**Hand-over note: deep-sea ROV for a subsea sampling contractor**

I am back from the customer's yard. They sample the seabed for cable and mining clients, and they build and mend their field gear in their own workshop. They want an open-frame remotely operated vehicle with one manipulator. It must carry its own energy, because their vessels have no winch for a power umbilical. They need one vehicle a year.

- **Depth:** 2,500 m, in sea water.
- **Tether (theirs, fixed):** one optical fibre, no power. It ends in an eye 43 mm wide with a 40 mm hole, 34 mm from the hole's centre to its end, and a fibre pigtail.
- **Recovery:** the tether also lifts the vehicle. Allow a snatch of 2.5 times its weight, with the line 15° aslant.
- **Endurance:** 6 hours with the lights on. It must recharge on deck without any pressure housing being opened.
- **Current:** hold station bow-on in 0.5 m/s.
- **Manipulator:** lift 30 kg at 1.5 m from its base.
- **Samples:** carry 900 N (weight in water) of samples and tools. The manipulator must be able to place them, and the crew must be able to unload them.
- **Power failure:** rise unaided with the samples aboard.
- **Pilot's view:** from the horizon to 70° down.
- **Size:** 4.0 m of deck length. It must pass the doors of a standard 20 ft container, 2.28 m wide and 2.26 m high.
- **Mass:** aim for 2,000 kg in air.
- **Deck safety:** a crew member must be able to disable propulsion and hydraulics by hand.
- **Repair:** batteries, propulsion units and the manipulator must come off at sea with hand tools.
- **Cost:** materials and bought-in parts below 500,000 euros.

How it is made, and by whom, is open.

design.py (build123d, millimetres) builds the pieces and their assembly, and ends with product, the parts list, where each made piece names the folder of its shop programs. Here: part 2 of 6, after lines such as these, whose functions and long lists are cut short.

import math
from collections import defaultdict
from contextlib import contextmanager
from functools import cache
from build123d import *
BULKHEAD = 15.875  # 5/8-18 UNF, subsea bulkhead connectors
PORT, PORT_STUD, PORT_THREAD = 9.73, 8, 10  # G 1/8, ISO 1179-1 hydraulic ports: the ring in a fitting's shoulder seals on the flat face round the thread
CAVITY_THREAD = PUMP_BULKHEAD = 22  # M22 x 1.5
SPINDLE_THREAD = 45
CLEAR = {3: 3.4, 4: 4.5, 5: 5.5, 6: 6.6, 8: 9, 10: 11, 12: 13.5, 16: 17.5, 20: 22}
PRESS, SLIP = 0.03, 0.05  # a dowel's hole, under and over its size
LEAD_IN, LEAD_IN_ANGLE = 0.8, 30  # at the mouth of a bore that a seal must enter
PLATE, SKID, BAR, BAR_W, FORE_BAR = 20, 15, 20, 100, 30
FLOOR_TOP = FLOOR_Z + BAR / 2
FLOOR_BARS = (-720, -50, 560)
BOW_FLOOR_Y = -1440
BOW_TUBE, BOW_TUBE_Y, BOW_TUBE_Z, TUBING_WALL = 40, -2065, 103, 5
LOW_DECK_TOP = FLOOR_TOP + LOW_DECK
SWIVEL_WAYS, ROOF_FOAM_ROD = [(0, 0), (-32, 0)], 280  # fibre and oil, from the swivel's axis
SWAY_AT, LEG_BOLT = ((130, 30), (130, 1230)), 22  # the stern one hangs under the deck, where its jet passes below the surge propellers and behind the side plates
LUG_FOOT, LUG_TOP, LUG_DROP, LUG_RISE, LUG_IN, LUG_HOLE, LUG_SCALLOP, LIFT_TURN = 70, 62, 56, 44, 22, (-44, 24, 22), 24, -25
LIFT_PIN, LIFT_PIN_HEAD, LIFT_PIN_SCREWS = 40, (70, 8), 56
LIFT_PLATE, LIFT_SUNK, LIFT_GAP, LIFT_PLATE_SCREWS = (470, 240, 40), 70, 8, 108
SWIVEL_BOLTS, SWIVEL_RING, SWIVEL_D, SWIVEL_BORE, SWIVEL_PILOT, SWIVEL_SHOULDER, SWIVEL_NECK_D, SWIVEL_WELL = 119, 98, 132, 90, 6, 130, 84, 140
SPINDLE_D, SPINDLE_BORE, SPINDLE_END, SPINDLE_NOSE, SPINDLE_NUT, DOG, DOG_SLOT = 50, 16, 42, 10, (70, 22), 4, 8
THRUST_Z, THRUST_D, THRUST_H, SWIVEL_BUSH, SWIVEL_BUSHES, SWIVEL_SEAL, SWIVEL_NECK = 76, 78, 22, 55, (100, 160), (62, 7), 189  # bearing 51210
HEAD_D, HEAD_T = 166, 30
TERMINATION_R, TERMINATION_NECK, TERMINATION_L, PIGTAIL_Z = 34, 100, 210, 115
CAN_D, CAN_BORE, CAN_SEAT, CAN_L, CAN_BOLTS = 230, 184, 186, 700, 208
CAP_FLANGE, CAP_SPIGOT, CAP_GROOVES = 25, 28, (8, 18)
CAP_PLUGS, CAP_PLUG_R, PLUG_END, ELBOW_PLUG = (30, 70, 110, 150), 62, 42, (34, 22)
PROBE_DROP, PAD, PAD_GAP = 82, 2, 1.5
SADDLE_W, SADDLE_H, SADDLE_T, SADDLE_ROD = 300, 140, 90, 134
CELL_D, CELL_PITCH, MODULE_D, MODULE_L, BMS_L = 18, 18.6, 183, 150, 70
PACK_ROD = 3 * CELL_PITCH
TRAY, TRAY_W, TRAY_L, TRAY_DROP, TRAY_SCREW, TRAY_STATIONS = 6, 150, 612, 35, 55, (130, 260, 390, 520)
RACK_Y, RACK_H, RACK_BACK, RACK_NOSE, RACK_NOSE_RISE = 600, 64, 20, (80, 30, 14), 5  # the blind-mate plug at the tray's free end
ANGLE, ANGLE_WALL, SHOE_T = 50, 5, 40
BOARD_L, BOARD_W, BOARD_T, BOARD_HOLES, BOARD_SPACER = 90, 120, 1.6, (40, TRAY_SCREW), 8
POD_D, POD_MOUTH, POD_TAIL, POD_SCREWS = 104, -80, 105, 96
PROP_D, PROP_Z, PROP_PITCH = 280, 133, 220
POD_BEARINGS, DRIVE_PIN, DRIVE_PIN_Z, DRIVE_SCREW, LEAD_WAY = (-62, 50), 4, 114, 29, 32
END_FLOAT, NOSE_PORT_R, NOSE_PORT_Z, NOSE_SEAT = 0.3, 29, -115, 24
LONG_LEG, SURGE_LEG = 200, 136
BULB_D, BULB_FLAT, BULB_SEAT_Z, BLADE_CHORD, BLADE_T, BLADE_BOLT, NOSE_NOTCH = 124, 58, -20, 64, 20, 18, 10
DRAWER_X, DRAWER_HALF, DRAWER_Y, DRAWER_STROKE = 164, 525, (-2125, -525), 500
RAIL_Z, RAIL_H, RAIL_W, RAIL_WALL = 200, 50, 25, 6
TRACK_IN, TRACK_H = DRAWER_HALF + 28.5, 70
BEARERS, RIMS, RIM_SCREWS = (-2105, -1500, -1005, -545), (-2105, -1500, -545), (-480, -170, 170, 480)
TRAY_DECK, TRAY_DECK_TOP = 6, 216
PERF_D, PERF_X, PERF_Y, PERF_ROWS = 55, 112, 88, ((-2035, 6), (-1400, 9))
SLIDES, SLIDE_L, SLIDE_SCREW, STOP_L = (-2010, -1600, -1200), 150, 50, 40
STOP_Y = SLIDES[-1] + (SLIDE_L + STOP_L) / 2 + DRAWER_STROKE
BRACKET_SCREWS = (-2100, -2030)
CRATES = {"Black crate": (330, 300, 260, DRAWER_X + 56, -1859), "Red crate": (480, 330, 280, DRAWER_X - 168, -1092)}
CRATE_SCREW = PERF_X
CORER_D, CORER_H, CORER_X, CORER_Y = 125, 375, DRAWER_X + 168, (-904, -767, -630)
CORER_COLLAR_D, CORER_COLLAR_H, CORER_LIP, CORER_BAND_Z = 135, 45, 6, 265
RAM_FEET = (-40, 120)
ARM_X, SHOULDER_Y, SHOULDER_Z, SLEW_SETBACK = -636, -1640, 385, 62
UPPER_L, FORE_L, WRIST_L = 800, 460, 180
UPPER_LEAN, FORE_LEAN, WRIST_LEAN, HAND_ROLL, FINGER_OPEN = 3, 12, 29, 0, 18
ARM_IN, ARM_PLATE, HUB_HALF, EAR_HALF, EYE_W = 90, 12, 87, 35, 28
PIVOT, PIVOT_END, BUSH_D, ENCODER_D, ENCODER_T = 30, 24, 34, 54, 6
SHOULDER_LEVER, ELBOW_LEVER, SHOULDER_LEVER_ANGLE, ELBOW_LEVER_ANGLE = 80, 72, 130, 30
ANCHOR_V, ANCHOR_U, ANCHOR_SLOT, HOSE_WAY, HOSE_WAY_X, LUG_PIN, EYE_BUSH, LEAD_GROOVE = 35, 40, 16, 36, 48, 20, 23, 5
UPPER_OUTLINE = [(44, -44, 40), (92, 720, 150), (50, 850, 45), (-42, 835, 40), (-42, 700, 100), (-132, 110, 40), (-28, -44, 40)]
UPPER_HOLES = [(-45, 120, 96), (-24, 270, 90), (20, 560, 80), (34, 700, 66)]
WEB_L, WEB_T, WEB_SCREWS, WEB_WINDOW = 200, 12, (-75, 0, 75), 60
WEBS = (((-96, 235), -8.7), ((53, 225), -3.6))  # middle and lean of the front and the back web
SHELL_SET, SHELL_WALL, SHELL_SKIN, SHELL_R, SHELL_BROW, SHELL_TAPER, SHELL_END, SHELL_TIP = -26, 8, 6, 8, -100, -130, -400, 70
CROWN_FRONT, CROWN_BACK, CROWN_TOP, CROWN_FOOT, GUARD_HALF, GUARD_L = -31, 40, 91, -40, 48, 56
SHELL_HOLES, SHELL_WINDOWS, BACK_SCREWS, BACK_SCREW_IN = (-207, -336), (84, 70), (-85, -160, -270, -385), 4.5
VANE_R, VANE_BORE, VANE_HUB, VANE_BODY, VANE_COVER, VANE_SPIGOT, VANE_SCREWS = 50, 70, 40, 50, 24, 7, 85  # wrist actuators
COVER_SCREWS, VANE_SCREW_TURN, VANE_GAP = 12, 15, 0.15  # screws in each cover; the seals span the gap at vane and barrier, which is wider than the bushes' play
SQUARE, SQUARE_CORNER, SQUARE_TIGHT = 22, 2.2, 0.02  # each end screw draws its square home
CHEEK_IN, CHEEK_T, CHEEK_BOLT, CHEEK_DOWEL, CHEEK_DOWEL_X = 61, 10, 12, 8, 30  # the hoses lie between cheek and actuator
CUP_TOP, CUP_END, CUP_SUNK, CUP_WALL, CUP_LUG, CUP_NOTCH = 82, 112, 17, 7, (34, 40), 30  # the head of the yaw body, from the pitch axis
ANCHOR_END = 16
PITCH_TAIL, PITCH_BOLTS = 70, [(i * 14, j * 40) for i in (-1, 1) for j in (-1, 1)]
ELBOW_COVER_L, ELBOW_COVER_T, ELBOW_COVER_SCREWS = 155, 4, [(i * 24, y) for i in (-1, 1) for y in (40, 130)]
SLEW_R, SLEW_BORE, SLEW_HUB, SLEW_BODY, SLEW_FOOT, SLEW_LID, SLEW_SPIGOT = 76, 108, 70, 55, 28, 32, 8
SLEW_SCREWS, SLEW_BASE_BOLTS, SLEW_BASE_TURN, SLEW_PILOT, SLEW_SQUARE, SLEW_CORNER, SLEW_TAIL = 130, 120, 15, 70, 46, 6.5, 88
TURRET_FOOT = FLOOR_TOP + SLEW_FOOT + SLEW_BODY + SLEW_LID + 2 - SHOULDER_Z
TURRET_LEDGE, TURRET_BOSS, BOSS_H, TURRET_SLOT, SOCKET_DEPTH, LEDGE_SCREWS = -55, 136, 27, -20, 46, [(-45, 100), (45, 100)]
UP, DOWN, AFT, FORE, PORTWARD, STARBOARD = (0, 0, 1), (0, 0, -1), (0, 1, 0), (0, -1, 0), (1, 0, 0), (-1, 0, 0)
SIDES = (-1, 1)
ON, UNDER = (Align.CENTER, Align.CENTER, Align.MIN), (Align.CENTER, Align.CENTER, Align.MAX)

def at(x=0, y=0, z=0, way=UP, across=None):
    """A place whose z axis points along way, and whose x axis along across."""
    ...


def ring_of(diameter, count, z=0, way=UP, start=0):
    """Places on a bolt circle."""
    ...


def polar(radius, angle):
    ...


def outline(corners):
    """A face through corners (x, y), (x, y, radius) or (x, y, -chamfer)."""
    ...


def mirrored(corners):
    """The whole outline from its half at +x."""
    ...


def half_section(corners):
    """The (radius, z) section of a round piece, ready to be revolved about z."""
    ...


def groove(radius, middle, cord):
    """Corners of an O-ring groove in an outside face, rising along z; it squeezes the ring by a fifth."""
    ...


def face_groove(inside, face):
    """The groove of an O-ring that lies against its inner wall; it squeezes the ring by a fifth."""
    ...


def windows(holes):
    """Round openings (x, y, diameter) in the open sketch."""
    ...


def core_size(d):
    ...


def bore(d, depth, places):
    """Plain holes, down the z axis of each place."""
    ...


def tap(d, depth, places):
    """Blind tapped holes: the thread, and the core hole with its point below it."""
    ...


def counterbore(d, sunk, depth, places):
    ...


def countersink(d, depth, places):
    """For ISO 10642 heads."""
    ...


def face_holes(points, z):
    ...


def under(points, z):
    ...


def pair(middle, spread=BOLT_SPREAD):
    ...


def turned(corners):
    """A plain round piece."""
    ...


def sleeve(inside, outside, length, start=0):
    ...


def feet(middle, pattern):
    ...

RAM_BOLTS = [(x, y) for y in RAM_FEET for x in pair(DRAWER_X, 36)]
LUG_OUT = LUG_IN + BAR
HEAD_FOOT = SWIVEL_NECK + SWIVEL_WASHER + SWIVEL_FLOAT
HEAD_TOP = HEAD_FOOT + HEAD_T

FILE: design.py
HEAD_PORT = at(0, LUG_OUT, HEAD_FOOT + HEAD_T / 2, AFT)
# the termination leans until its neck lies on the rim of the head
LIFT_LEAN = round(90 + math.degrees(math.atan2(LUG_DROP, HEAD_D / 2) - math.asin(TERMINATION_R / math.hypot(LUG_DROP, HEAD_D / 2))), 1)
SPINDLE_RELIEF = (THRUST_Z - 3.5, THRUST_Z + 0.5)
SWIVEL_FOOT = [(0, -BAR), (SWIVEL_D / 2, -BAR, -1), (SWIVEL_D / 2, 0, -0.5), (SWIVEL_BORE / 2 - 0.08, 0), (SWIVEL_BORE / 2 - 0.08, SWIVEL_PILOT, -1), (0, SWIVEL_PILOT)]
SWIVEL_BODY = [(SWIVEL_BORE / 2, 0, -1), (SWIVEL_D / 2, 0, -1), (SWIVEL_D / 2, SWIVEL_SHOULDER, -1), (SWIVEL_NECK_D / 2 - 0.05, SWIVEL_SHOULDER), (SWIVEL_NECK_D / 2 - 0.05, SWIVEL_NECK, -2),
               (SWIVEL_SEAL[0] / 2, SWIVEL_NECK, -0.5), (SWIVEL_SEAL[0] / 2, SWIVEL_NECK - SWIVEL_SEAL[1]), (SWIVEL_BUSH / 2, SWIVEL_NECK - SWIVEL_SEAL[1]), (SWIVEL_BUSH / 2, THRUST_Z + THRUST_H),
               (THRUST_D / 2 + 0.1, THRUST_Z + THRUST_H), (THRUST_D / 2 + 0.1, THRUST_Z + 8), (SWIVEL_BORE / 2, THRUST_Z + 8)]
SWIVEL_SPINDLE = [(SPINDLE_BORE / 2, SPINDLE_END), (15, SPINDLE_END, -0.5), (15, SPINDLE_END + SPINDLE_NOSE), (SPINDLE_THREAD / 2, SPINDLE_END + SPINDLE_NOSE, -1.2),
                  (SPINDLE_THREAD / 2, SPINDLE_RELIEF[0]), (SPINDLE_THREAD / 2 - 1.2, SPINDLE_RELIEF[0]), (SPINDLE_THREAD / 2 - 1.2, SPINDLE_RELIEF[1]), (SPINDLE_D / 2 - 0.02, SPINDLE_RELIEF[1], -1),
                  (SPINDLE_D / 2 - 0.02, HEAD_FOOT, 1), (HEAD_D / 2, HEAD_FOOT, -1), (HEAD_D / 2, HEAD_TOP, -0.3), (0, HEAD_TOP), (0, HEAD_TOP - 6), (SPINDLE_BORE / 2, HEAD_TOP - 6)]


def make_swivel_foot():
    """Its pilot centres the rotary joint under the spindle; fibre and oil leave it downward"""
    with BuildPart() as foot:
        revolve(half_section(SWIVEL_FOOT), Axis.Z)
        bore(CLEAR[6], BAR, ring_of(SWIVEL_BOLTS, 6))
        bore(BULKHEAD, BAR + SWIVEL_PILOT, [at(z=SWIVEL_PILOT)])
        ports(under(SWIVEL_WAYS[1:], -BAR), BAR + SWIVEL_PILOT)
    return foot.part


def make_swivel_body():
    """Full of compensated oil"""
    with BuildPart() as body:
        revolve(half_section(SWIVEL_BODY), Axis.Z)
        tap(6, 12, ring_of(SWIVEL_BOLTS, 6, way=DOWN))
        tap(8, 18, ring_of(LIFT_PLATE_SCREWS, 6, SWIVEL_SHOULDER, start=90))
        face_groove(SWIVEL_RING, at(way=DOWN))
    return body.part


def make_swivel_spindle():
    """Hangs on its nut, and turns the lugs into the line's pull: 155 MPa under the head at 2.5 g and 15 degrees. The fibre runs up its bore; the slot drives the rotary joint."""
    with BuildPart() as spindle:
        revolve(half_section(SWIVEL_SPINDLE), Axis.Z)
        with Locations([(0, y, HEAD_FOOT) for y in pair(0, LUG_OUT + HEAD_D / 4)]):
            Box(HEAD_D, HEAD_D / 2, HEAD_T, align=ON, mode=Mode.SUBTRACT)
        bore(core_size(BULKHEAD), LUG_OUT - 2, [HEAD_PORT])
        bore(BULKHEAD, 16, [HEAD_PORT])
        with Locations((0, 0, SPINDLE_END)):
            Box(SPINDLE_D, DOG + 0.1, DOG_SLOT, align=ON, mode=Mode.SUBTRACT)
    return spindle.part


def make_spindle_nut():
    """Three pads lock it in the thread at any angle."""
    diameter, height = SPINDLE_NUT
    with BuildPart() as ring:
        revolve(half_section([(SPINDLE_THREAD / 2, -height), (diameter / 2, -height, -3), (diameter / 2, 0, -2), (SPINDLE_THREAD / 2, 0)]), Axis.Z)
        with PolarLocations(diameter / 2, 4):
            Box(6, 7, height, align=UNDER, mode=Mode.SUBTRACT)
    return ring.part


def make_termination():
    """The 20 mm armour of the tether's lifting length is potted in its cone; its eye has a lined bush, and its fibre leaves by a pigtail at the side."""
    with BuildPart() as end:
        with BuildSketch(Plane.XZ):
            Circle(TERMINATION_R)
            Rectangle(2 * TERMINATION_R, TERMINATION_NECK, align=(Align.CENTER, Align.MIN))
            windows([(0, 0, LIFT_PIN + 0.05)])
        extrude(amount=LUG_IN - 0.5, both=True)
        revolve(half_section([(0, TERMINATION_NECK), (TERMINATION_R + 7, TERMINATION_NECK), (TERMINATION_R + 7, PIGTAIL_Z + 10, 10), (14, TERMINATION_L), (10, TERMINATION_L),
                              (10, TERMINATION_L - 20), (0, TERMINATION_L - 20)]), Axis.Z)
    return end.part


def make_rotary_joint():
    return turned([(2, -12), (BULKHEAD / 2, -12), (BULKHEAD / 2, 0), (16, 0), (16, 30, -1), (2, 30)])


def make_rotary_joint_rotor():
    """One dog in the spindle's slot turns it; it stands 3 clear of the bore and 2.5 clear of the slot's end, so no load reaches it."""
    with BuildPart() as rotor:
        add(sleeve(4, 10, 24, 30.2))
        with Locations((3, 0, SPINDLE_END - SWIVEL_PILOT + DOG_SLOT - 2.5)):
            Box(12, DOG, DOG, align=(Align.MIN, Align.CENTER, Align.MAX))
    return rotor.part


# ================================================================ pressure housings
CAN_TUBE = [(CAN_SEAT / 2, -CAN_L / 2, -1.5), (CAN_D / 2, -CAN_L / 2, -1), (CAN_D / 2, CAN_L / 2, -1), (CAN_SEAT / 2, CAN_L / 2, -1.5),
            (CAN_SEAT / 2, CAN_L / 2 - 32), (CAN_BORE / 2, CAN_L / 2 - 32), (CAN_BORE / 2, 32 - CAN_L / 2), (CAN_SEAT / 2, 32 - CAN_L / 2)]
CAP_R = CAN_SEAT / 2 - 0.05
CAN_CAP = [(0, -CAP_SPIGOT), (CAP_R, -CAP_SPIGOT, -1), *(corner for z in reversed(CAP_GROOVES) for corner in groove(CAP_R, -z, 4)),
           (CAP_R, 0), (CAN_D / 2, 0, -0.5), (CAN_D / 2, CAP_FLANGE, -3), (0, CAP_FLANGE)]
CAP_SOCKETS = [at(*polar(CAP_PLUG_R, angle), CAP_FLANGE) for angle in CAP_PLUGS]
CAP_VENT = at(0, -CAP_PLUG_R, CAP_FLANGE)


def make_housing_tube():
    """Turned and bored all along from heavier tube; 139 MPa of hoop stress at 2500 m: a factor of 2 on yield."""
    with BuildPart() as tube:
        revolve(half_section(CAN_TUBE), Axis.Z)
        for side in SIDES:
            tap(8, 28, ring_of(CAN_BOLTS, 4, side * CAN_L / 2, (0, 0, side)))
    return tube.part


def bulkhead_ports(places, size=BULKHEAD):
    bore(core_size(size), CAP_FLANGE + CAP_SPIGOT, places)
    bore(size, 16, places)


def make_blind_cap():
    """With the port of a relief valve and two jacking threads. Its screws still hold when both O-rings have left the bore."""
    with BuildPart() as cap:
        revolve(half_section(CAN_CAP), Axis.Z)
        bore(CLEAR[8], CAP_FLANGE, ring_of(CAN_BOLTS, 4, CAP_FLANGE))
        bore(8, CAP_FLANGE, ring_of(CAN_BOLTS, 2, CAP_FLANGE, start=45))
        bulkhead_ports([CAP_VENT])
    return cap.part


def socket_cap(sizes):
    with BuildPart() as cap:
        add(make_blind_cap())
        for socket, size in zip(CAP_SOCKETS, sizes):
            bulkhead_ports([socket], size)
        tap(8, 14, [at(side * PACK_ROD, 0, -CAP_SPIGOT, DOWN) for side in SIDES])
    return cap.part


def make_connector_cap():
    return socket_cap([BULKHEAD] * 4)


def make_pump_cap():
    """Its third socket is the pump's larger one."""
    return socket_cap([BULKHEAD, BULKHEAD, PUMP_BULKHEAD, BULKHEAD])


def make_saddle():
    """Half of a clamp; the two halves stand 2 mm apart on the tube."""
    with BuildPart() as saddle:
        with BuildSketch():
            add(outline(mirrored([(SADDLE_W / 2, -SADDLE_H, 6), (SADDLE_W / 2, -1)])))
            Circle(CAN_D / 2, mode=Mode.SUBTRACT)
        extrude(amount=SADDLE_T / 2, both=True)
        bore(CLEAR[12], SADDLE_H, [at(side * SADDLE_ROD, -SADDLE_H, 0, FORE) for side in SIDES])
    return saddle.part


def make_battery_module():
    """Two layers of 18650 cells between holders."""
    spots = [((i + j / 2) * CELL_PITCH, j * CELL_PITCH * math.sin(math.pi / 3)) for i in range(-4, 5) for j in range(-4, 5) if abs(i + j) <= 4]
    with BuildPart() as module:
        with Locations((0, 0, 0), (0, 0, MODULE_L - 10)):
            Cylinder(MODULE_D / 2, 10, align=ON)
        with Locations([(x, y, 10) for x, y in spots if abs(y) > 1 or abs(round(x / CELL_PITCH)) in (2, 4)]):
            Cylinder(CELL_D / 2, MODULE_L - 20, align=ON)
        bore(CLEAR[8], MODULE_L, [at(x, 0, MODULE_L) for x in pair(0, PACK_ROD)])
        bore(16, MODULE_L, [at(0, 0, MODULE_L)])
    return module.part


def make_battery_manager():
    with BuildPart() as unit:
        with Locations((0, 0, BMS_L - 6)):
            Cylinder(MODULE_D / 2, 6, align=ON)
        with Locations([(x, 0) for x in pair(0, PACK_ROD)]):
            Cylinder(10, BMS_L, align=ON)
        with Locations((0, 55, 20), (0, -55, 20)):
            Box(70, 40, BMS_L - 20, align=ON)
        bore(CLEAR[8], BMS_L, [at(x, 0, BMS_L) for x in pair(0, PACK_ROD)])
        bore(16, 6, [at(0, 0, BMS_L)])
    return unit.part


TRAY_FOOT_SCREWS = [(x, 35) for x in pair(0, 30)]
RACK_SCREWS = [(x, RACK_Y) for x in pair(0, TRAY_SCREW)]
BOARD_POSTS = [(j * BOARD_HOLES[1], TRAY_STATIONS[0] + i * BOARD_HOLES[0]) for i in SIDES for j in SIDES]


def make_tray_foot():
    """One leg on the cap, one on the tray."""
    with BuildPart() as foot:
        with BuildSketch(Plane.YZ):
            add(outline([(0, 0), (ANGLE, 0), (ANGLE, ANGLE_WALL), (ANGLE_WALL, ANGLE_WALL), (ANGLE_WALL, ANGLE), (0, ANGLE)]))
        extrude(amount=70, both=True)
        bore(CLEAR[6], ANGLE_WALL, face_holes(TRAY_FOOT_SCREWS, ANGLE_WALL))
        bore(CLEAR[8], ANGLE_WALL, [at(x, ANGLE_WALL, TRAY_DROP, AFT) for x in pair(0, PACK_ROD)])
    return foot.part


def make_electronics_tray():
    with BuildPart() as tray:
        with BuildSketch():
            add(outline(mirrored([(TRAY_W / 2, 2, 5), (TRAY_W / 2, TRAY_L, 5)])))
        extrude(amount=TRAY)
        bore(6, TRAY, face_holes(TRAY_FOOT_SCREWS, TRAY))
        bore(CLEAR[4], TRAY, face_holes([(x, y) for y in TRAY_STATIONS for x in pair(0, TRAY_SCREW)], TRAY))
        bore(3, TRAY, face_holes(BOARD_POSTS, TRAY))
        bore(4, TRAY, face_holes(RACK_SCREWS, TRAY))
    return tray.part


def make_rack_socket():
    """At the tray's free end; the units are wired to it on the bench, and its contacts float by 1.5."""
    (width, height, depth), face = RACK_NOSE, CAN_L - 2 * CAP_SPIGOT - RACK_BACK - 0.5
    with BuildPart() as socket:
        with Locations((0, RACK_Y)):
            Box(2 * TRAY_SCREW + 14, 24, 4, align=ON)
        with Locations((0, face)):
            Box(width + 16, 38, RACK_H, align=(Align.CENTER, Align.MAX, Align.MIN))
        with Locations(at(0, face, TRAY_DROP + RACK_NOSE_RISE, AFT)):
            Box(width + 1, height + 1, depth, align=UNDER, mode=Mode.SUBTRACT)
        bore(CLEAR[4], 4, face_holes(RACK_SCREWS, 4))
    return socket.part


def make_rack_plug():
    """Inside the cap, over its bulkhead connectors; it mates as the cap goes home."""
    with BuildPart() as plug:
        with BuildSketch():
            add(outline(mirrored([(68, -12, 4), (68, 42, 10), (34, 74, 10)])))
        extrude(amount=RACK_BACK)
        with Locations((0, RACK_NOSE_RISE, RACK_BACK)):
            Box(*RACK_NOSE, align=ON)
        chamfer(plug.edges().group_by(Axis.Z)[-1], 3)
        counterbore(8, RACK_BACK - 5, RACK_BACK, [at(x, 0, RACK_BACK) for x in pair(0, PACK_ROD)])
    return plug.part


def make_tray_shoe():
    """Lies on the housing's bore by a soft pad: it props the tray, and leads 100 W to the sea at 20 K."""
    top = -TRAY_DROP - TRAY
    with BuildPart() as shoe:
        with BuildSketch():
            Circle(CAN_BORE / 2 - PAD_GAP)
            with Locations((0, top)):
                Rectangle(TRAY_W, CAN_BORE, align=(Align.CENTER, Align.MAX), mode=Mode.INTERSECT)
        extrude(amount=SHOE_T / 2, both=True)
        tap(4, 12, [at(x, top, 0, AFT) for x in pair(0, TRAY_SCREW)])
    return shoe.part


def make_gap_pad():
    """Squeezed by a quarter, it takes up the bore's scatter and its shrinking at depth."""
    with BuildPart() as pad:
        with BuildSketch():
            Circle(CAN_BORE / 2 - PAD_GAP + PAD)
            Circle(CAN_BORE / 2 - PAD_GAP, mode=Mode.SUBTRACT)
            with Locations((0, -TRAY_DROP - 22)):
                Rectangle(CAN_D, CAN_BORE, align=(Align.CENTER, Align.MAX), mode=Mode.INTERSECT)
        extrude(amount=SHOE_T / 2, both=True)
    return pad.part


def make_leak_probe():
    with BuildPart() as probe:
        Box(30, 10, 8, align=ON)
    return probe.part


def flanged_unit(length, height, fins=0):
    """A boxed electronic unit on a flange with two screw holes."""
    with BuildPart() as unit:
        Box(2 * TRAY_SCREW + 14, length, 4, align=ON)
        Box(2 * TRAY_SCREW - 14, length, height, align=ON)
        if fins:
            with Locations((0, 0, height)), GridLocations(80 / fins, 1, fins, 1):
                Box(40 / fins, length, 12, align=UNDER, mode=Mode.SUBTRACT)
        bore(CLEAR[4], 4, [at(x, 0, 4) for x in pair(0, TRAY_SCREW)])
    return unit.part


def circuit_board():
    with BuildPart() as board:
        Box(BOARD_W, BOARD_L, BOARD_T, align=ON)
        bore(3.2, BOARD_T, [at(j * BOARD_HOLES[1], i * BOARD_HOLES[0], BOARD_T) for i in SIDES for j in SIDES])
    return board.part


def make_stop_board():
    return circuit_board()


def make_valve_board():
    return circuit_board()


def make_bulkhead_connector(size=BULKHEAD, flats=22):
    """Threaded stem, hexagon, and the mated plug in its locking sleeve."""
    r = flats / 2
    with BuildPart() as plug:
        revolve(half_section([(0, -12), (size / 2, -12), (size / 2, 0), (r - 2, 0), (r - 2, 10), (r + 1, 10), (r + 1, 30), (r - 3, 30), (r - 4, PLUG_END), (0, PLUG_END)]), Axis.Z)
        with BuildSketch():
            RegularPolygon(r, 6, major_radius=False)
        extrude(amount=8)
    return plug.part


def make_elbow_connector():
    """The mated plug's lead leaves along x."""
    with BuildPart() as plug:
        revolve(half_section([(0, -12), (BULKHEAD / 2, -12), (BULKHEAD / 2, 0), (9, 0), (9, 10), (12, 10), (12, ELBOW_PLUG[1] + 12, 4), (0, ELBOW_PLUG[1] + 12)]), Axis.Z)
        with BuildSketch():
            RegularPolygon(11, 6, major_radius=False)
        extrude(amount=8)
        with Locations(at(z=ELBOW_PLUG[1], way=PORTWARD)):
            Cylinder(7.5, ELBOW_PLUG[0], align=ON)
    return plug.part


def make_relief_valve():
    """The sea holds its poppet shut; gas from inside lifts it."""
    with BuildPart() as valve:
        revolve(half_section([(5, -12), (BULKHEAD / 2, -12), (BULKHEAD / 2, 0), (10.5, 0), (10.5, 22, -1), (4, 22), (4, 27), (0, 27), (0, 6), (5, 6)]), Axis.Z)
        with BuildSketch():
            RegularPolygon(11, 6, major_radius=False)
        extrude(amount=8)
    return valve.part


# ================================================================ thrusters: z along the shaft, toward the propeller
POD_INSIDE = [(23, POD_TAIL, 3), (15, POD_TAIL, -0.5), (15, POD_TAIL - 7), (9, POD_TAIL - 7), (9, 65), (17, 65), (17, 62 + END_FLOAT), (20, 62 + END_FLOAT), (20, POD_BEARINGS[1], -0.5),
              (38, POD_BEARINGS[1] - 8), (38, 20), (42.5, 20), (42.5, -56, -0.5), (44, -56), (44, POD_MOUTH, -1)]
POD = [(POD_D / 2, POD_MOUTH, -0.5), (POD_D / 2, 55, 30), *POD_INSIDE]
SURGE_POD = [(POD_D / 2, POD_MOUTH), (BULB_D / 2, -55, 100), (BULB_D / 2, 42, 130), *POD_INSIDE]
POD_NOSE = [(core_size(BULKHEAD) / 2, -128), (POD_D / 2, -128, 37), (POD_D / 2, POD_MOUTH), (43.96, POD_MOUTH),
            *groove(43.96, -74.5, 2), (43.96, -68, -0.8), (37, -68), (37, -94), (core_size(BULKHEAD) / 2, -94)]
BEARING_PLATE = [(0, -68), (43.97, -68, -0.5), (43.97, -56, -0.3), (25, -56), (25, -50, -0.5), (19.99, -50, -0.5), (19.99, POD_BEARINGS[0]), (17, POD_BEARINGS[0]), (17, -64), (0, -64)]
PROP_SHAFT = [(0, POD_BEARINGS[0]), (8.505, POD_BEARINGS[0], -0.5), (8.505, -50), (11, -50, -0.3), (11, 50, -0.3), (8.505, 50), (8.505, 108, -0.5), (7.5, 108), (7.5, 150, -0.5), (0, 150)]


def pod(section):
    with BuildPart() as case:
        revolve(half_section(section), Axis.Z)
        tap(4, 10, ring_of(POD_SCREWS, 4, POD_MOUTH, DOWN, 45))
    return case.part


def make_pod():
    return pod(POD)


def make_surge_pod():
    """A bulb, with a flat for its strut."""
    with BuildPart() as bulb:
        add(pod(SURGE_POD))
        with Locations((0, -BULB_FLAT, 0)):
            Box(BULB_D, BULB_D, 2 * POD_TAIL, align=(Align.CENTER, Align.MAX, Align.CENTER), mode=Mode.SUBTRACT)
        tap(6, 11, [at(0, -BULB_FLAT, z, FORE) for z in pair(BULB_SEAT_Z, BLADE_BOLT)])
    return bulb.part


NOSE_PORTS = ring_of(2 * NOSE_PORT_R, 2, NOSE_PORT_Z, DOWN)


def make_pod_nose():
    """The compensating oil comes in by one port and goes on to the next pod by the other."""
    with BuildPart() as nose:
        revolve(half_section(POD_NOSE), Axis.Z)
        with BuildSketch(Plane.XY.offset(POD_MOUTH - 8)), PolarLocations(POD_SCREWS / 2 + NOSE_NOTCH, 4, 45):
            SlotCenterToCenter(2 * NOSE_NOTCH, NOSE_NOTCH)
        extrude(amount=-40, mode=Mode.SUBTRACT)
        bore(CLEAR[4], 8, ring_of(POD_SCREWS, 4, POD_MOUTH, UP, 45))
        bore(BULKHEAD, 16, [at(0, 0, -128, DOWN)])
        bore(NOSE_SEAT, NOSE_PORT_Z + 128, ring_of(2 * NOSE_PORT_R, 2, -128, DOWN))
        ports(NOSE_PORTS, 25)
    return nose.part


def make_bearing_plate():
    with BuildPart() as plate:
        revolve(half_section(BEARING_PLATE), Axis.Z)
        bore(3, 12, ring_of(2 * DRIVE_SCREW, 2, -56))
        bore(9, 12, ring_of(2 * LEAD_WAY, 2, -56, start=90))  # for the phase and Hall leads
    return plate.part

def make_propeller_shaft():
    with BuildPart() as shaft:
        revolve(half_section(PROP_SHAFT), Axis.Z)
        tap(8, 18, [at(0, 0, 150)])
        bore(DRIVE_PIN - PRESS, 20, [at(10, 0, DRIVE_PIN_Z, PORTWARD)])
    return shaft.part


def make_thruster_stator():
    return turned([(26, -40), (28, -40), (28, -48, 2), (37, -48, 2), (37, -40), (42.47, -40), (42.47, 20), (37, 20), (37, 28, 2), (28, 28, 2), (28, 20), (26, 20)])


def make_thruster_rotor():
    return sleeve(22.05, 51, 60, -40)


def make_thruster_drive():
    with BuildPart() as drive:
        Cylinder(35, 4, align=ON)
        Box(44, 46, 16, align=ON)
        bore(CLEAR[3], 4, ring_of(2 * DRIVE_SCREW, 2, 4))
        bore(9, 4, ring_of(2 * LEAD_WAY, 2, 4, start=90))
    return drive.part


def make_propeller():
    """Three blades of constant pitch; the slot in the hub takes the drive pin."""
    with BuildPart() as blade:
        for radius, chord, thick in ((18, 36, 10), (55, 58, 8), (95, 66, 6), (125, 52, 4), (PROP_D / 2 - 1, 22, 2.5)):
            with BuildSketch(Plane.YZ.offset(radius)), Locations((0, PROP_Z)):
                Ellipse(chord / 2, thick / 2, rotation=math.degrees(math.atan2(PROP_PITCH, 2 * math.pi * radius)))
        loft()
    with BuildPart() as prop:
        revolve(half_section([(0, 108), (24, 108, 2), (24, 160, 12), (0, 160)]), Axis.Z)
        with PolarLocations(0, 3):
            add(blade.part)
        bore(15.3, 42, [at(0, 0, 108, DOWN)])
        bore(CLEAR[8], 10, [at(0, 0, 160)])
        with Locations((0, 0, 108)):
            Box(31, 4.3, DRIVE_PIN_Z + 2.3 - 108, align=ON, mode=Mode.SUBTRACT)
    return prop.part


DUCT_CLAMP = (-68, 27)  # y and z of the collar's screw


def make_duct():
    """A nozzle on three vanes, with a slit collar that grips the pod."""
    with BuildPart() as duct:
        revolve(half_section([(PROP_D / 2 + 4, 120, 60), (152, 83, 5), (166, 87, 5), (151, 185, 2), (PROP_D / 2 + 6, 185, 2)]), Axis.Z)
        revolve(half_section([(POD_D / 2, 14), (60, 14), (60, 40), (POD_D / 2, 40)]), Axis.Z)
        for angle in (90, 210, 330):
            with BuildSketch(Plane.XZ.rotated((0, 0, angle))):
                add(outline([(57, 16), (156, 90), (154, 112), (57, 39)]))
            extrude(amount=3, both=True)
        with Locations((0, DUCT_CLAMP[0] + 2, DUCT_CLAMP[1])):
            Box(24, 20, 20)
            Box(3, 40, 30, mode=Mode.SUBTRACT)
        bore(CLEAR[6], 24, [at(12, *DUCT_CLAMP, PORTWARD)])
    return duct.part


CLAMP_EAR, CLAMP_SCREW, CLAMP_CAP_H = 27, 19, 15  # from the bore


def clamp_leg(diameter, height, half=35, bolt=LEG_BOLT, ear=24, holes=()):
    """The lower half of a split clamp, on a leg that is bolted by its end."""
    r = diameter / 2
    wide = max(r + CLAMP_EAR, half)
    waist = [(half, -ear - 50, 30), (wide, -ear, 6)] if wide > half else []
    with BuildPart() as leg:
        with BuildSketch():
            add(outline(mirrored([(half, -height), *waist, (wide, -1)])))
            windows([(0, 0, diameter), *holes])
        extrude(amount=BAR)
        tap(6, 14, [at(side * (r + CLAMP_SCREW), -1, BAR / 2, AFT) for side in SIDES])
        tap(8, 20, [at(side * bolt, -height, BAR / 2, FORE) for side in SIDES])
    return leg.part


def clamp_cap(diameter):
    r = diameter / 2
    with BuildPart() as cap:
        with BuildSketch() as section:
            Circle(r + 12)
            Rectangle(2 * (r + CLAMP_EAR), 2 * CLAMP_CAP_H)
            fillet([v for v in section.vertices() if abs(v.Y - CLAMP_CAP_H) < 0.01 and abs(v.X) < r + 12], 3.2)
            split(bisect_by=Plane.XZ.offset(-1), keep=Keep.BOTTOM)
            Circle(r, mode=Mode.SUBTRACT)
        extrude(amount=BAR)
        bore(CLEAR[6], CLAMP_CAP_H, [at(side * (r + CLAMP_SCREW), CLAMP_CAP_H, BAR / 2, AFT) for side in SIDES])
    return cap.part


def make_surge_strut():
    """A blade, with its chord along x; two screws draw the pod down on it."""
    with BuildPart() as blade:
        with BuildSketch():
            SlotOverall(BLADE_CHORD, BLADE_T)
        extrude(amount=SURGE_LEG - BULB_FLAT)
        bore(CLEAR[6], SURGE_LEG - BULB_FLAT, [at(x, 0, SURGE_LEG - BULB_FLAT) for x in pair(0, BLADE_BOLT)])
    return blade.part


def make_long_strut():
    return clamp_leg(POD_D, LONG_LEG, holes=[(0, -98, 30), (0, -148, 30)])


def make_strut_cap():
    return clamp_cap(POD_D)


# ================================================================ drawer
TRACK_FEET = (BOW_FLOOR_Y, FLOOR_BARS[0])
CRATE_BOLTS = [(bolt, y) for *_, x, y in CRATES.values() for bolt in pair(x, CRATE_SCREW)]
CORER_BOLTS = [(CORER_X, y) for y in CORER_Y]
SLIDE_H, SLIDE_T = RAIL_H - 2 * RAIL_WALL - 0.5, 22
BEARER_SCREW, BEARER_W = 10, 40


def make_drawer_track():
    """Drawn in (y, z)."""
    with BuildPart() as track:
        with BuildSketch():
            add(outline([(DRAWER_Y[0], FLOOR_TOP, 6), (FLOOR_BARS[0] + BAR_W / 2, FLOOR_TOP, 6), (FLOOR_BARS[0] + BAR_W / 2, FLOOR_TOP + TRACK_H, 6), (DRAWER_Y[0], FLOOR_TOP + TRACK_H, 6)]))
            windows([(y, FLOOR_TOP + TRACK_H / 2, 26) for y in (*range(-1900, -1699, 50), *range(-1390, -1289, 50), *range(-1090, -789, 50))])
        extrude(amount=BAR)
        bore(6, BAR, face_holes([(y, RAIL_Z) for slide in SLIDES for y in pair(slide, SLIDE_SCREW)] + [(y, FLOOR_TOP + 16) for y in BRACKET_SCREWS], BAR))
        tap(8, 18, [at(y, FLOOR_TOP, BAR / 2, FORE) for y in TRACK_FEET])
    return track.part


def make_track_bracket():
    """Rests the free end of the starboard track on the bow tube."""
    with BuildPart() as bracket:
        with BuildSketch():
            add(outline([(-2145, FLOOR_TOP + 32, 6), (-2135, BOW_TUBE_Z - 22, 6), (-2105, BOW_TUBE_Z - 22, 6), (-2085, BOW_TUBE_Z + 4), (-2040, BOW_TUBE_Z + 4), (-2010, FLOOR_TOP + 32, 6)]))
            windows([(BOW_TUBE_Y, BOW_TUBE_Z, BOW_TUBE), (-2112, 130, 30)])
        extrude(amount=8)
        bore(CLEAR[6], 8, face_holes([(y, FLOOR_TOP + 16) for y in BRACKET_SCREWS], 8))
    return bracket.part


def make_slide_block():
    with BuildPart() as block:
        with BuildSketch():
            add(outline(mirrored([(SLIDE_L / 2, -SLIDE_H / 2, -2), (SLIDE_L / 2, SLIDE_H / 2, -2)])))
        extrude(amount=SLIDE_T)
        counterbore(6, 10, SLIDE_T, [at(x, 0, SLIDE_T) for x in pair(0, SLIDE_SCREW)])
    return block.part


def make_drawer_rail():
    """Channel, drawn in (y, z) about its middle height; its back lies at z = 0."""
    with BuildPart() as rail:
        with BuildSketch(Plane.YZ.offset(DRAWER_Y[0])):
            add(outline(mirrored([(RAIL_H / 2, 0), (RAIL_H / 2, RAIL_W), (RAIL_H / 2 - RAIL_WALL, RAIL_W), (RAIL_H / 2 - RAIL_WALL, RAIL_WALL)])))
        extrude(amount=DRAWER_Y[1] - DRAWER_Y[0], dir=PORTWARD)
        countersink(6, RAIL_WALL, [at(y, 0, RAIL_WALL) for bearer in BEARERS for y in pair(bearer, BEARER_SCREW)])
        bore(CLEAR[6], RAIL_WALL, [at(STOP_Y, 0, RAIL_WALL)])
    return rail.part


def make_drawer_stop():
    with BuildPart() as stop:
        Box(STOP_L, SLIDE_H, RAIL_W - RAIL_WALL - 1, align=ON)
        bore(6, RAIL_W - RAIL_WALL - 1, [at(0, 0, 0, DOWN)])
    return stop.part


def make_drawer_bearer():
    with BuildPart() as bearer:
        Box(2 * DRAWER_HALF, BEARER_W, BAR)
        tap(6, 16, [at(side * DRAWER_HALF, y, 0, (side, 0, 0)) for side in SIDES for y in pair(0, BEARER_SCREW)])
        bore(6, BAR, [at(x, 0, BAR / 2) for x in RIM_SCREWS])
        bore(10, BEARER_W, [at(0, BEARER_W / 2, 0, AFT)])  # for the ram
    return bearer.part


def make_drawer_rim():
    with BuildPart() as rim:
        Box(2 * DRAWER_HALF - 1, 25, 10, align=ON)
        countersink(6, 10, [at(x, 0, 10) for x in RIM_SCREWS])
    return rim.part


def make_drawer_deck():
    with BuildPart() as deck:
        with BuildSketch():
            add(outline(mirrored([(DRAWER_HALF - 1, DRAWER_Y[0] + 6, 4), (DRAWER_HALF - 1, DRAWER_Y[1], 4)])))
            spots = [(i * PERF_X, first + j * PERF_Y) for first, rows in PERF_ROWS for j in range(rows) for i in range(-4, 5)]
            with Locations(spots):
                Circle(PERF_D / 2, mode=Mode.SUBTRACT)
        extrude(amount=TRAY_DECK)
        bore(CLEAR[6], TRAY_DECK, face_holes([(x, y) for x in RIM_SCREWS for y in RIMS], TRAY_DECK))
        bore(6, TRAY_DECK, face_holes([(x - DRAWER_X, y) for x, y in CRATE_BOLTS + CORER_BOLTS], TRAY_DECK))
    return deck.part


MARKER_AT, MARKER_LEAN = (135, 263), 20  # on the front wall of the red crate


def crate(name):
    """A stock milk crate: lattice walls between corner posts, ribs round the rim."""
    width, depth, height, *_ = CRATES[name]
    with BuildPart() as box:
        Box(width - 10, depth - 10, height, align=ON)
        with Locations([(0, 0, z) for z in (0, height - 48, height - 34, height - 20, height - 6)]):
            Box(width, depth, 6, align=ON)
        with GridLocations(width - 30, depth - 30, 2, 2):
            Box(30, 30, height, align=ON)
        with Locations((0, 0, 6)):
            Box(width - 20, depth - 20, height, align=ON, mode=Mode.SUBTRACT)
        for plane, span, through in ((Plane.XZ, width, depth), (Plane.YZ, depth, width)):
            columns = int((span / 2 - 52) // 24)
            with BuildSketch(plane), Locations([(24 * i, 50 + 24 * j) for i in range(-columns, columns + 1) for j in range(int((height - 95) // 24)) if (i + j) % 2]):
                Rectangle(27, 27, rotation=45)
            extrude(amount=through, both=True, mode=Mode.SUBTRACT)
        bore(CLEAR[6], 6, [at(x, 0, 6) for x in pair(0, CRATE_SCREW)])
        if name == "Red crate":
            bore(CLEAR[5], 10, [at(MARKER_AT[0], -depth / 2, MARKER_AT[1], FORE)])
    return box.part


def make_marker():
    with BuildPart() as marker:
        with BuildSketch(), Locations((0, 45)):
            RectangleRounded(42, 200, 4)
        extrude(amount=3)
        bore(CLEAR[5], 3, [at(0, 0, 3)])
    return marker.part


def make_corer_tube():
    return sleeve(CORER_D - 2 * TUBING_WALL, CORER_D, CORER_H)


CORER_COLLAR = [(CORER_D / 2 - TUBING_WALL, CORER_LIP, -2), (CORER_D / 2 - TUBING_WALL, 0), (CORER_D / 2 + 0.05, 0), (CORER_D / 2 + 0.05, CORER_LIP - CORER_COLLAR_H, -1),
                (CORER_COLLAR_D / 2, CORER_LIP - CORER_COLLAR_H, -1), (CORER_COLLAR_D / 2, CORER_LIP, 2)]


def make_corer_collar():
    """Guards the tube's mouth against the arm's jaws."""
    return turned(CORER_COLLAR)


CORER_FOOT = [(CLEAR[6] / 2, 0), (CORER_D / 2, 0, -0.5), (CORER_D / 2, 6), (CORER_D / 2 - 5.05, 6), (CORER_D / 2 - 5.05, 24, -1), (30, 24), (30, 10), (CLEAR[6] / 2, 10)]


def make_corer_foot():
    with BuildPart() as foot:
        revolve(half_section(CORER_FOOT), Axis.Z)
        bore(10, 10, ring_of(40, 2, 10))  # drains
    return foot.part


RAM_NOSE = DRAWER_Y[1] + 45


def make_drawer_ram():
    """Drawn in place along y, about its axis"""
    drop = RAIL_Z - LOW_DECK_TOP
    with BuildPart() as ram:
        with Locations(at(0, RAM_NOSE, 0, AFT)):
            Cylinder(20, 640, align=ON)
        with Locations([(0, y, -drop) for y in RAM_FEET]):
            Box(92, 26, 10, align=ON)
            Box(44, 26, drop + 24, align=ON)
        bore(16.1, 595, [at(0, RAM_NOSE, 0, FORE)])
        bore(CLEAR[8], 10, [at(x - DRAWER_X, y, 10 - drop) for x, y in RAM_BOLTS])
    return ram.part


def make_drawer_ram_rod():
    return turned([(0, -20), (5, -20, -0.6), (5, 0), (8, 0), (8, 640), (0, 640)])


# ================================================================ arm: each link is drawn about its pivot, which lies along x
SHOULDER_LUG = polar(SHOULDER_LEVER, 90 + SHOULDER_LEVER_ANGLE + UPPER_LEAN)
ELBOW_LUG = polar(ELBOW_LEVER, 90 - ELBOW_LEVER_ANGLE + UPPER_LEAN + FORE_LEAN)
ANCHORS = [(side * ANCHOR_V, side * ANCHOR_U) for side in SIDES]
ANCHOR_BOLTS = [(-v, u) for v, u in ANCHORS]
WEB_BOLTS = [(v + polar(along, 90 + lean)[0], u + polar(along, 90 + lean)[1]) for (v, u), lean in WEBS for along in WEB_SCREWS]
BUSH_L, SEAL_T, VANE_SEAL, HUB_SEAL_PROUD = 15, 6, 5, 0.7
SEAT_W, SEAT_H, SEAT_CORNER = 6.5, 4.2, 2.1  # the groove of a vane's or a barrier's cord: squeezed by 16 %, it fills 77 % at most
VANE_SEAL_SET = SEAT_H - VANE_SEAL / 2
REBATE, CORNER_SEAL, CORNER_STRETCH = (3, 4), (3.4, 3.5), 0.6  # across and along: the seat at the tip of a cover's spigot, and its ring when free, which is stretched on
CHAMBER = VANE_BODY - 2 * VANE_SPIGOT
SLEW_CHAMBER = SLEW_BODY - 2 * SLEW_SPIGOT
VANE_OUT = VANE_BODY / 2 + VANE_COVER
VANE_PORT, SLEW_PORT, YAW_TAIL, CHEEK_OUT = 20, 20, WRIST_L - CUP_TOP - CUP_SUNK, CHEEK_IN + CHEEK_T
BARRIER_W, BARRIER_PIN, BARRIER_PIN_L, BARRIER_PIN_Y = 30, 6, 50, 8.5


def lead_groove(face):
    """Leads an encoder's cable out of its recess, along the x axis of face"""
    with Locations(face * Pos(ENCODER_D / 2 + 14, 0, 0)):
        Box(32, LEAD_GROOVE, LEAD_GROOVE, align=UNDER, mode=Mode.SUBTRACT)


def pivot_bore(places):
    """The bore for two bushes, with the encoder's recess on the port side and a lead-in on the other."""
    bore(BUSH_D, 2 * HUB_HALF, places)
    bore(ENCODER_D, ENCODER_T, places)
    bore(BUSH_D + 1, ENCODER_T, [place * at(z=-2 * HUB_HALF, way=DOWN) for place in places])
    lead_groove(places[0])


def ports(places, depth, way=7):
    """Tapped hydraulic ports with their oil ways."""
    tap(PORT, PORT_THREAD, places)
    bore(way, depth, places)


def cone_length(step):
    return step / math.tan(math.radians(LEAD_IN_ANGLE))


def lead_in(diameter, places):
    with Locations(*places):
        Cone(diameter / 2, diameter / 2 + LEAD_IN, cone_length(LEAD_IN), align=UNDER, mode=Mode.SUBTRACT)


def vane_block(radius, diameter, thick, tail, screws, size, turn=0):
    """The body of a vane actuator about x, with a tail toward +z"""
    with BuildPart() as body:
        with BuildSketch(Plane.YZ):
            Circle(radius)
            Rectangle(2 * radius, tail, align=(Align.CENTER, Align.MIN))
            Circle(diameter / 2, mode=Mode.SUBTRACT)
        extrude(amount=thick / 2, both=True)
        lead_in(diameter, [at(side * thick / 2, way=(side, 0, 0)) for side in SIDES])
        tap(size, 1.5 * size + 3, [at(side * thick / 2, *polar(screws / 2, turn + k * 360 / COVER_SCREWS), (side, 0, 0)) for side in SIDES for k in range(COVER_SCREWS)])
    return body.part


def wrist_block(tail):
    return vane_block(VANE_R, VANE_BORE, VANE_BODY, tail, VANE_SCREWS, 6, VANE_SCREW_TURN)


def oil_ways(tail, spread):
    """In the tail's end: a port to each side of the barrier."""
    ports([at(0, y, tail) for y in pair(0, spread)], tail)


def barrier_pins(diameter, hub):
    """Across and outward: the two dowels that hold the barrier between the covers."""
    return [(y, round(math.sqrt(((diameter + hub) / 4) ** 2 - y ** 2))) for y in pair(0, BARRIER_PIN_Y)]


def barrier_seats(diameter, hub, spigot):
    """A cover's blind holes for those dowels."""
    bore(BARRIER_PIN + SLIP, 8, under(barrier_pins(diameter, hub), -spigot))


def chamber_seal(diameter, hub, length):
    """A U that seals a vane or a barrier against the bore and both covers; x runs along the shaft, z outward"""
    with BuildPart() as cord:
        with Locations([(x, 0, hub / 2) for x in pair(0, length / 2 - VANE_SEAL_SET)]):
            Cylinder(VANE_SEAL / 2 - 0.02, (diameter - hub) / 2, align=ON)
        with Locations(at(0, 0, diameter / 2 - VANE_SEAL_SET, PORTWARD)):
            Cylinder(VANE_SEAL / 2, length)
    return cord.part


def hub_cord(length):
    """Seals a barrier against the hub, and presses on both legs of the U"""
    span = length - 2 * VANE_SEAL_SET - VANE_SEAL + 1
    return rod(VANE_SEAL, span, -span / 2)


def vane_end_seats(diameter, hub, length):
    with BuildSketch(Plane.XZ.offset(hub / 2)) as seats, Locations([(0, z) for z in pair(0, length / 2)]):
        RectangleRounded(SEAT_W, 2 * SEAT_H, SEAT_CORNER)
    with BuildPart() as waste:
        extrude(seats.sketch, (diameter - hub) / 2)
        Box(diameter, 2 * diameter, length, mode=Mode.INTERSECT)
    add(waste.part, mode=Mode.SUBTRACT)


def corner_seal(diameter):
    """Fills the corner between bore and cover, where the U seals cross it, so no way leads round them. Squeezed by 12 %, it lengthens until it lies flush"""
    inside = diameter - 2 * REBATE[0] - CORNER_STRETCH
    return sleeve(inside, inside + 2 * CORNER_SEAL[0], CORNER_SEAL[1], -CORNER_SEAL[1])


def barrier(diameter, hub, length):
    """The fixed wall between the two chambers"""
    with BuildPart() as wall:
        with BuildSketch(Plane.YZ):
            Circle(diameter / 2 - 0.02)
            Circle(hub / 2 + VANE_GAP, mode=Mode.SUBTRACT)
            Rectangle(BARRIER_W, diameter, align=(Align.CENTER, Align.MIN), mode=Mode.INTERSECT)
        extrude(amount=length / 2 - 0.05, both=True)
        with Locations((0, 0, hub / 2), (0, 0, diameter / 2)):
            Box(length, SEAT_W, 2 * SEAT_H, mode=Mode.SUBTRACT)
        with Locations([(x, 0) for x in pair(0, length / 2)]):
            Box(2 * SEAT_H, SEAT_W, diameter, mode=Mode.SUBTRACT)
        bore(BARRIER_PIN - PRESS, length, [at(length / 2, y, z, PORTWARD) for y, z in barrier_pins(diameter, hub)])
    return wall.part


def vane_section(diameter, hub):
    """Hub and vane, which points to -y and has the seat of its seal in the tip"""
    with BuildSketch() as section:
        Circle(hub / 2)
        Rectangle(14, diameter, align=(Align.CENTER, Align.MAX))
        fillet([v for v in section.vertices() if abs(abs(v.X) - 7) < 0.01 and -diameter / 2 < v.Y < 0], 8.5)
        Circle(diameter / 2 - VANE_GAP, mode=Mode.INTERSECT)
        with Locations((0, -diameter / 2)):
            Rectangle(SEAT_W, 2 * SEAT_H, mode=Mode.SUBTRACT)
    return section.sketch


def square_end(size, corner, diameter, length, place):
    """Mills a shaft's end to a square with round corners."""
    with BuildPart() as waste:
        with BuildSketch():
            Circle(diameter)
            RectangleRounded(size, size, corner, mode=Mode.SUBTRACT)
        extrude(amount=-length)
    with Locations(place):
        add(waste.part, mode=Mode.SUBTRACT)


# ---- slew actuator, z up from the middle of its chamber
SLEW_TOP = SLEW_BODY / 2 + SLEW_LID + 2
SLEW_SQUARE_L = SOCKET_DEPTH + 0.3  # its end bears on the floor of the turret's socket, whose walls take 170 MPa when the shoulder stalls
SLEW_JOURNAL_END = 18  # in the foot; both journals are alike, so the oil gives no end thrust
SLEW_SHAFT = [(0, -SLEW_BODY / 2 - SLEW_FOOT), (PIVOT / 2 - 0.02, -SLEW_BODY / 2 - SLEW_FOOT, -1), (PIVOT / 2 - 0.02, -SLEW_BODY / 2 - SLEW_JOURNAL_END),
              (29.98, -SLEW_BODY / 2 - SLEW_JOURNAL_END, -1), (29.98, 0.05 - SLEW_CHAMBER / 2), (SLEW_BORE / 2 - VANE_GAP, 0.05 - SLEW_CHAMBER / 2),
              (SLEW_BORE / 2 - VANE_GAP, SLEW_CHAMBER / 2 - 0.05), (29.98, SLEW_CHAMBER / 2 - 0.05), (29.98, SLEW_TOP + SOCKET_DEPTH, -1), (0, SLEW_TOP + SOCKET_DEPTH)]


def cover_rim(radius, diameter, spigot, thick):
    """Outside of an actuator's cover: the spigot with the rebate of its corner seal below z = 0, the flange above."""
    r, root, step = diameter / 2 - 0.03, diameter / 2 - REBATE[0], REBATE[1] - spigot
    return [(root, -spigot, -0.2), (root, step), (r, step), (r, 0), (radius, 0, -0.3), (radius, thick, -1.5)]


SLEW_LID_SECTION = [(35, -SLEW_SPIGOT, -0.3), *cover_rim(SLEW_R, SLEW_BORE, SLEW_SPIGOT, SLEW_LID), (32.5, SLEW_LID, -0.5), (32.5, SEAL_T - SLEW_SPIGOT), (35, SEAL_T - SLEW_SPIGOT)]
SLEW_FOOT_SECTION = [(35, -SLEW_SPIGOT, -0.3), *cover_rim(SLEW_R, SLEW_BORE, SLEW_SPIGOT, SLEW_FOOT), (SLEW_PILOT / 2, SLEW_FOOT), (SLEW_PILOT / 2, SLEW_FOOT + 5, -1), (ENCODER_D / 2, SLEW_FOOT + 5, -0.3),
                     (ENCODER_D / 2, SLEW_FOOT - ENCODER_T), (BUSH_D / 2, SLEW_FOOT - ENCODER_T), (BUSH_D / 2, SLEW_JOURNAL_END + 1), (32.5, SLEW_JOURNAL_END + 1),
                     (32.5, SEAL_T - SLEW_SPIGOT), (35, SEAL_T - SLEW_SPIGOT)]


def make_slew_body():
    with BuildPart() as body:
        add(vane_block(SLEW_R, SLEW_BORE, SLEW_BODY, SLEW_TAIL, SLEW_SCREWS, 10))
        oil_ways(SLEW_TAIL, SLEW_PORT)
    return body.part


def make_slew_barrier():
    return barrier(SLEW_BORE, SLEW_HUB, SLEW_CHAMBER)


def make_slew_shaft():
    with BuildPart() as shaft:
        revolve(half_section(SLEW_SHAFT), Axis.Z)
        with BuildSketch():
            Circle(SLEW_BORE)
            add(vane_section(SLEW_BORE, SLEW_HUB), mode=Mode.SUBTRACT)
        extrude(amount=SLEW_BODY / 2, both=True, mode=Mode.SUBTRACT)
        vane_end_seats(SLEW_BORE, SLEW_HUB, SLEW_CHAMBER)
        square_end(SLEW_SQUARE + SQUARE_TIGHT, SLEW_CORNER + 0.5, 60, SLEW_SQUARE_L, at(0, 0, SLEW_TOP + SOCKET_DEPTH))
        tap(16, 32, [at(0, 0, SLEW_TOP + SOCKET_DEPTH)])
    return shaft.part


def make_slew_lid():
    with BuildPart() as lid:
        revolve(half_section(SLEW_LID_SECTION), Axis.Z)
        counterbore(10, SLEW_LID - 16, SLEW_LID, ring_of(SLEW_SCREWS, COVER_SCREWS, SLEW_LID))
        barrier_seats(SLEW_BORE, SLEW_HUB, SLEW_SPIGOT)
    return lid.part


def make_slew_foot():
    """Arm base: six M12 on a 120 circle and a 70 spigot"""
    with BuildPart() as foot:
        revolve(half_section(SLEW_FOOT_SECTION), Axis.Z)
        counterbore(10, SLEW_FOOT - 16, SLEW_FOOT, ring_of(SLEW_SCREWS, COVER_SCREWS, SLEW_FOOT))
        tap(12, 18, ring_of(SLEW_BASE_BOLTS, 6, SLEW_FOOT, start=-SLEW_BASE_TURN))
        barrier_seats(SLEW_BORE, SLEW_HUB, SLEW_SPIGOT)
    return foot.part


def make_slew_washer():
    """Carries the arm's weight; it is lapped on assembly until the hub floats between its covers."""
    return sleeve(61, 105, 2)


# ---- shoulder, upper arm, elbow
def make_turret():
    with BuildPart() as turret:
        with BuildSketch(Plane.YZ):
            add(outline([(-88, TURRET_FOOT + BOSS_H, 24), (135, TURRET_FOOT + BOSS_H), (135, TURRET_LEDGE, 4), (38, TURRET_LEDGE, 10.5), (38, 36, 36), (-18, 36, 36), (-88, -28, 24)]))
        extrude(amount=HUB_HALF, both=True)
        with Locations((0, SLEW_SETBACK, TURRET_FOOT)):
            Cylinder(TURRET_BOSS / 2, BOSS_H, align=ON)
        with Locations([(side * (EAR_HALF + 50), -86, -30) for side in SIDES]):
            Box(100, 100, 200, mode=Mode.SUBTRACT)
        with Locations((0, TURRET_SLOT - 50, -30)):
            Box(EYE_W + 2, 100, 200, mode=Mode.SUBTRACT)
        with BuildSketch(Plane.XY.offset(TURRET_FOOT)), Locations((0, SLEW_SETBACK)):
            RectangleRounded(SLEW_SQUARE, SLEW_SQUARE, SLEW_CORNER)
        extrude(amount=SOCKET_DEPTH, mode=Mode.SUBTRACT)
        bore(CLEAR[16], 20, [at(0, SLEW_SETBACK, TURRET_LEDGE)])
        pivot_bore([at(HUB_HALF, 0, 0, PORTWARD)])
        bore(LUG_PIN, 2 * EAR_HALF, [at(EAR_HALF, *SHOULDER_LUG, PORTWARD)])
        tap(10, 20, face_holes(LEDGE_SCREWS, TURRET_LEDGE))
    return turret.part


def make_upper_arm_plate():
    with BuildPart() as plate:
        with BuildSketch():
            add(outline(UPPER_OUTLINE))
            windows(UPPER_HOLES)
        extrude(amount=ARM_PLATE)
        bore(PIVOT_END, ARM_PLATE, face_holes([(0, 0), (0, UPPER_L)], ARM_PLATE))
        bore(ANCHOR_END, ARM_PLATE, face_holes(feet((0, UPPER_L / 2), ANCHORS), ARM_PLATE))
        bore(CLEAR[12], ARM_PLATE, face_holes(feet((0, UPPER_L / 2), ANCHOR_BOLTS), ARM_PLATE))
        bore(CLEAR[6], ARM_PLATE, face_holes(WEB_BOLTS, ARM_PLATE))
    return plate.part


def make_upper_arm_web():
    with BuildPart() as web:
        with BuildSketch():
            Rectangle(2 * ARM_IN, WEB_L)
            windows([(x, y, WEB_WINDOW) for x in pair(0, HOSE_WAY_X) for y in pair(0, HOSE_WAY_X)])
        extrude(amount=WEB_T)
        tap(6, 16, [at(side * ARM_IN, y, WEB_T / 2, (side, 0, 0)) for side in SIDES for y in WEB_SCREWS])
    return web.part


def make_anchor_block():
    """Both cylinders pull on it; the hoses pass through it"""
    with BuildPart() as block:
        with BuildSketch(Plane.YZ):
            RectangleRounded(2 * ANCHOR_V + 44, 2 * ANCHOR_U + 44, 22)
        extrude(amount=ARM_IN, both=True)
        with Locations([(0, 0, side * (ANCHOR_SLOT + 30)) for side in SIDES]):
            Box(EYE_W + 2, 150, 60, mode=Mode.SUBTRACT)
        bore(LUG_PIN, 2 * ARM_IN, [at(ARM_IN, v, u, PORTWARD) for v, u in ANCHORS])
        tap(12, 24, [at(side * ARM_IN, v, u, (side, 0, 0)) for side in SIDES for v, u in ANCHOR_BOLTS])
        bore(HOSE_WAY, 2 * ANCHOR_U + 44, [at(x, 0, ANCHOR_U + 22) for x in pair(0, HOSE_WAY_X)])
    return block.part


PIN_END = ARM_IN + ARM_PLATE - 0.3
PIVOT_PIN = [(0, -PIN_END), (PIVOT_END / 2 - 0.02, -PIN_END, -0.5), (PIVOT_END / 2 - 0.02, -ARM_IN), (PIVOT / 2 - 0.02, -ARM_IN, -0.5),
             (PIVOT / 2 - 0.02, ARM_IN, -0.5), (PIVOT_END / 2 - 0.02, ARM_IN), (PIVOT_END / 2 - 0.02, PIN_END, -0.5), (0, PIN_END)]
ANCHOR_PIN = [(0, -PIN_END), (ANCHOR_END / 2 - 0.02, -PIN_END, -0.5), (ANCHOR_END / 2 - 0.02, 0.2 - ARM_IN), (9.98, 0.2 - ARM_IN, -0.5),
              (9.98, ARM_IN - 0.2, -0.5), (ANCHOR_END / 2 - 0.02, ARM_IN - 0.2), (ANCHOR_END / 2 - 0.02, PIN_END, -0.5), (0, PIN_END)]  # its ends pass the cylinder's force to the plates
AXIS_CAP = [(CLEAR[10] / 2, 0), (27, 0, -0.3), (27, 8, -3), (CLEAR[10] / 2, 8)]


def make_pivot_pin():
    with BuildPart() as pin:
        revolve(half_section(PIVOT_PIN), Axis.Z)
        tap(10, 20, [at(0, 0, side * PIN_END, (0, 0, side)) for side in SIDES])
    return pin.part


def make_anchor_pin():
    return turned(ANCHOR_PIN)


def make_axis_cap():
    return turned(AXIS_CAP)


def make_thrust_washer():
    return sleeve(PIVOT + 0.5, 68, 2.5)


SHELL_FRONT, SHELL_BACK = SHELL_SET - VANE_R - SHELL_SKIN, SHELL_SET + VANE_R
SHELL_IN, GUARD_END = HUB_HALF - SHELL_WALL, -FORE_L - GUARD_L
BROW_SLOPE = (CROWN_TOP - SHELL_BROW) / (CROWN_FRONT - SHELL_FRONT)
BROW = at(0, SHELL_FRONT, SHELL_BROW, (0, -BROW_SLOPE, 1))
SHELL_SIDE = [(GUARD_HALF, GUARD_END, 8), (GUARD_HALF, SHELL_END, 10.5), (SHELL_TIP, SHELL_END), (HUB_HALF, SHELL_TAPER)]
PITCH_SCREWS = [(x, z - FORE_L) for x, z in PITCH_BOLTS]
BACK_BOLTS = [(side * round(HUB_HALF - BACK_SCREW_IN - (HUB_HALF - SHELL_TIP) * max(0, (z - SHELL_TAPER) / (SHELL_END - SHELL_TAPER)), 1), z) for side in SIDES for z in BACK_SCREWS]


def crown(back):
    """Corners in (y, z), from the back over the elbow's top: it buries the cylinder's lug."""
    return [(back, CROWN_FOOT + 5, 10.5), (CROWN_BACK, CROWN_FOOT + 20, 20), (CROWN_BACK, CROWN_TOP, 21), (CROWN_FRONT, CROWN_TOP, 35)]


def make_elbow_cover():
    """Closes the brow over the hoses."""
    with BuildPart() as cover:
        with BuildSketch():
            add(outline(mirrored([(HUB_HALF, 2, 3), (HUB_HALF, ELBOW_COVER_L, 3)])))
        extrude(amount=ELBOW_COVER_T)
        countersink(5, ELBOW_COVER_T, face_holes(ELBOW_COVER_SCREWS, ELBOW_COVER_T))
    return cover.part
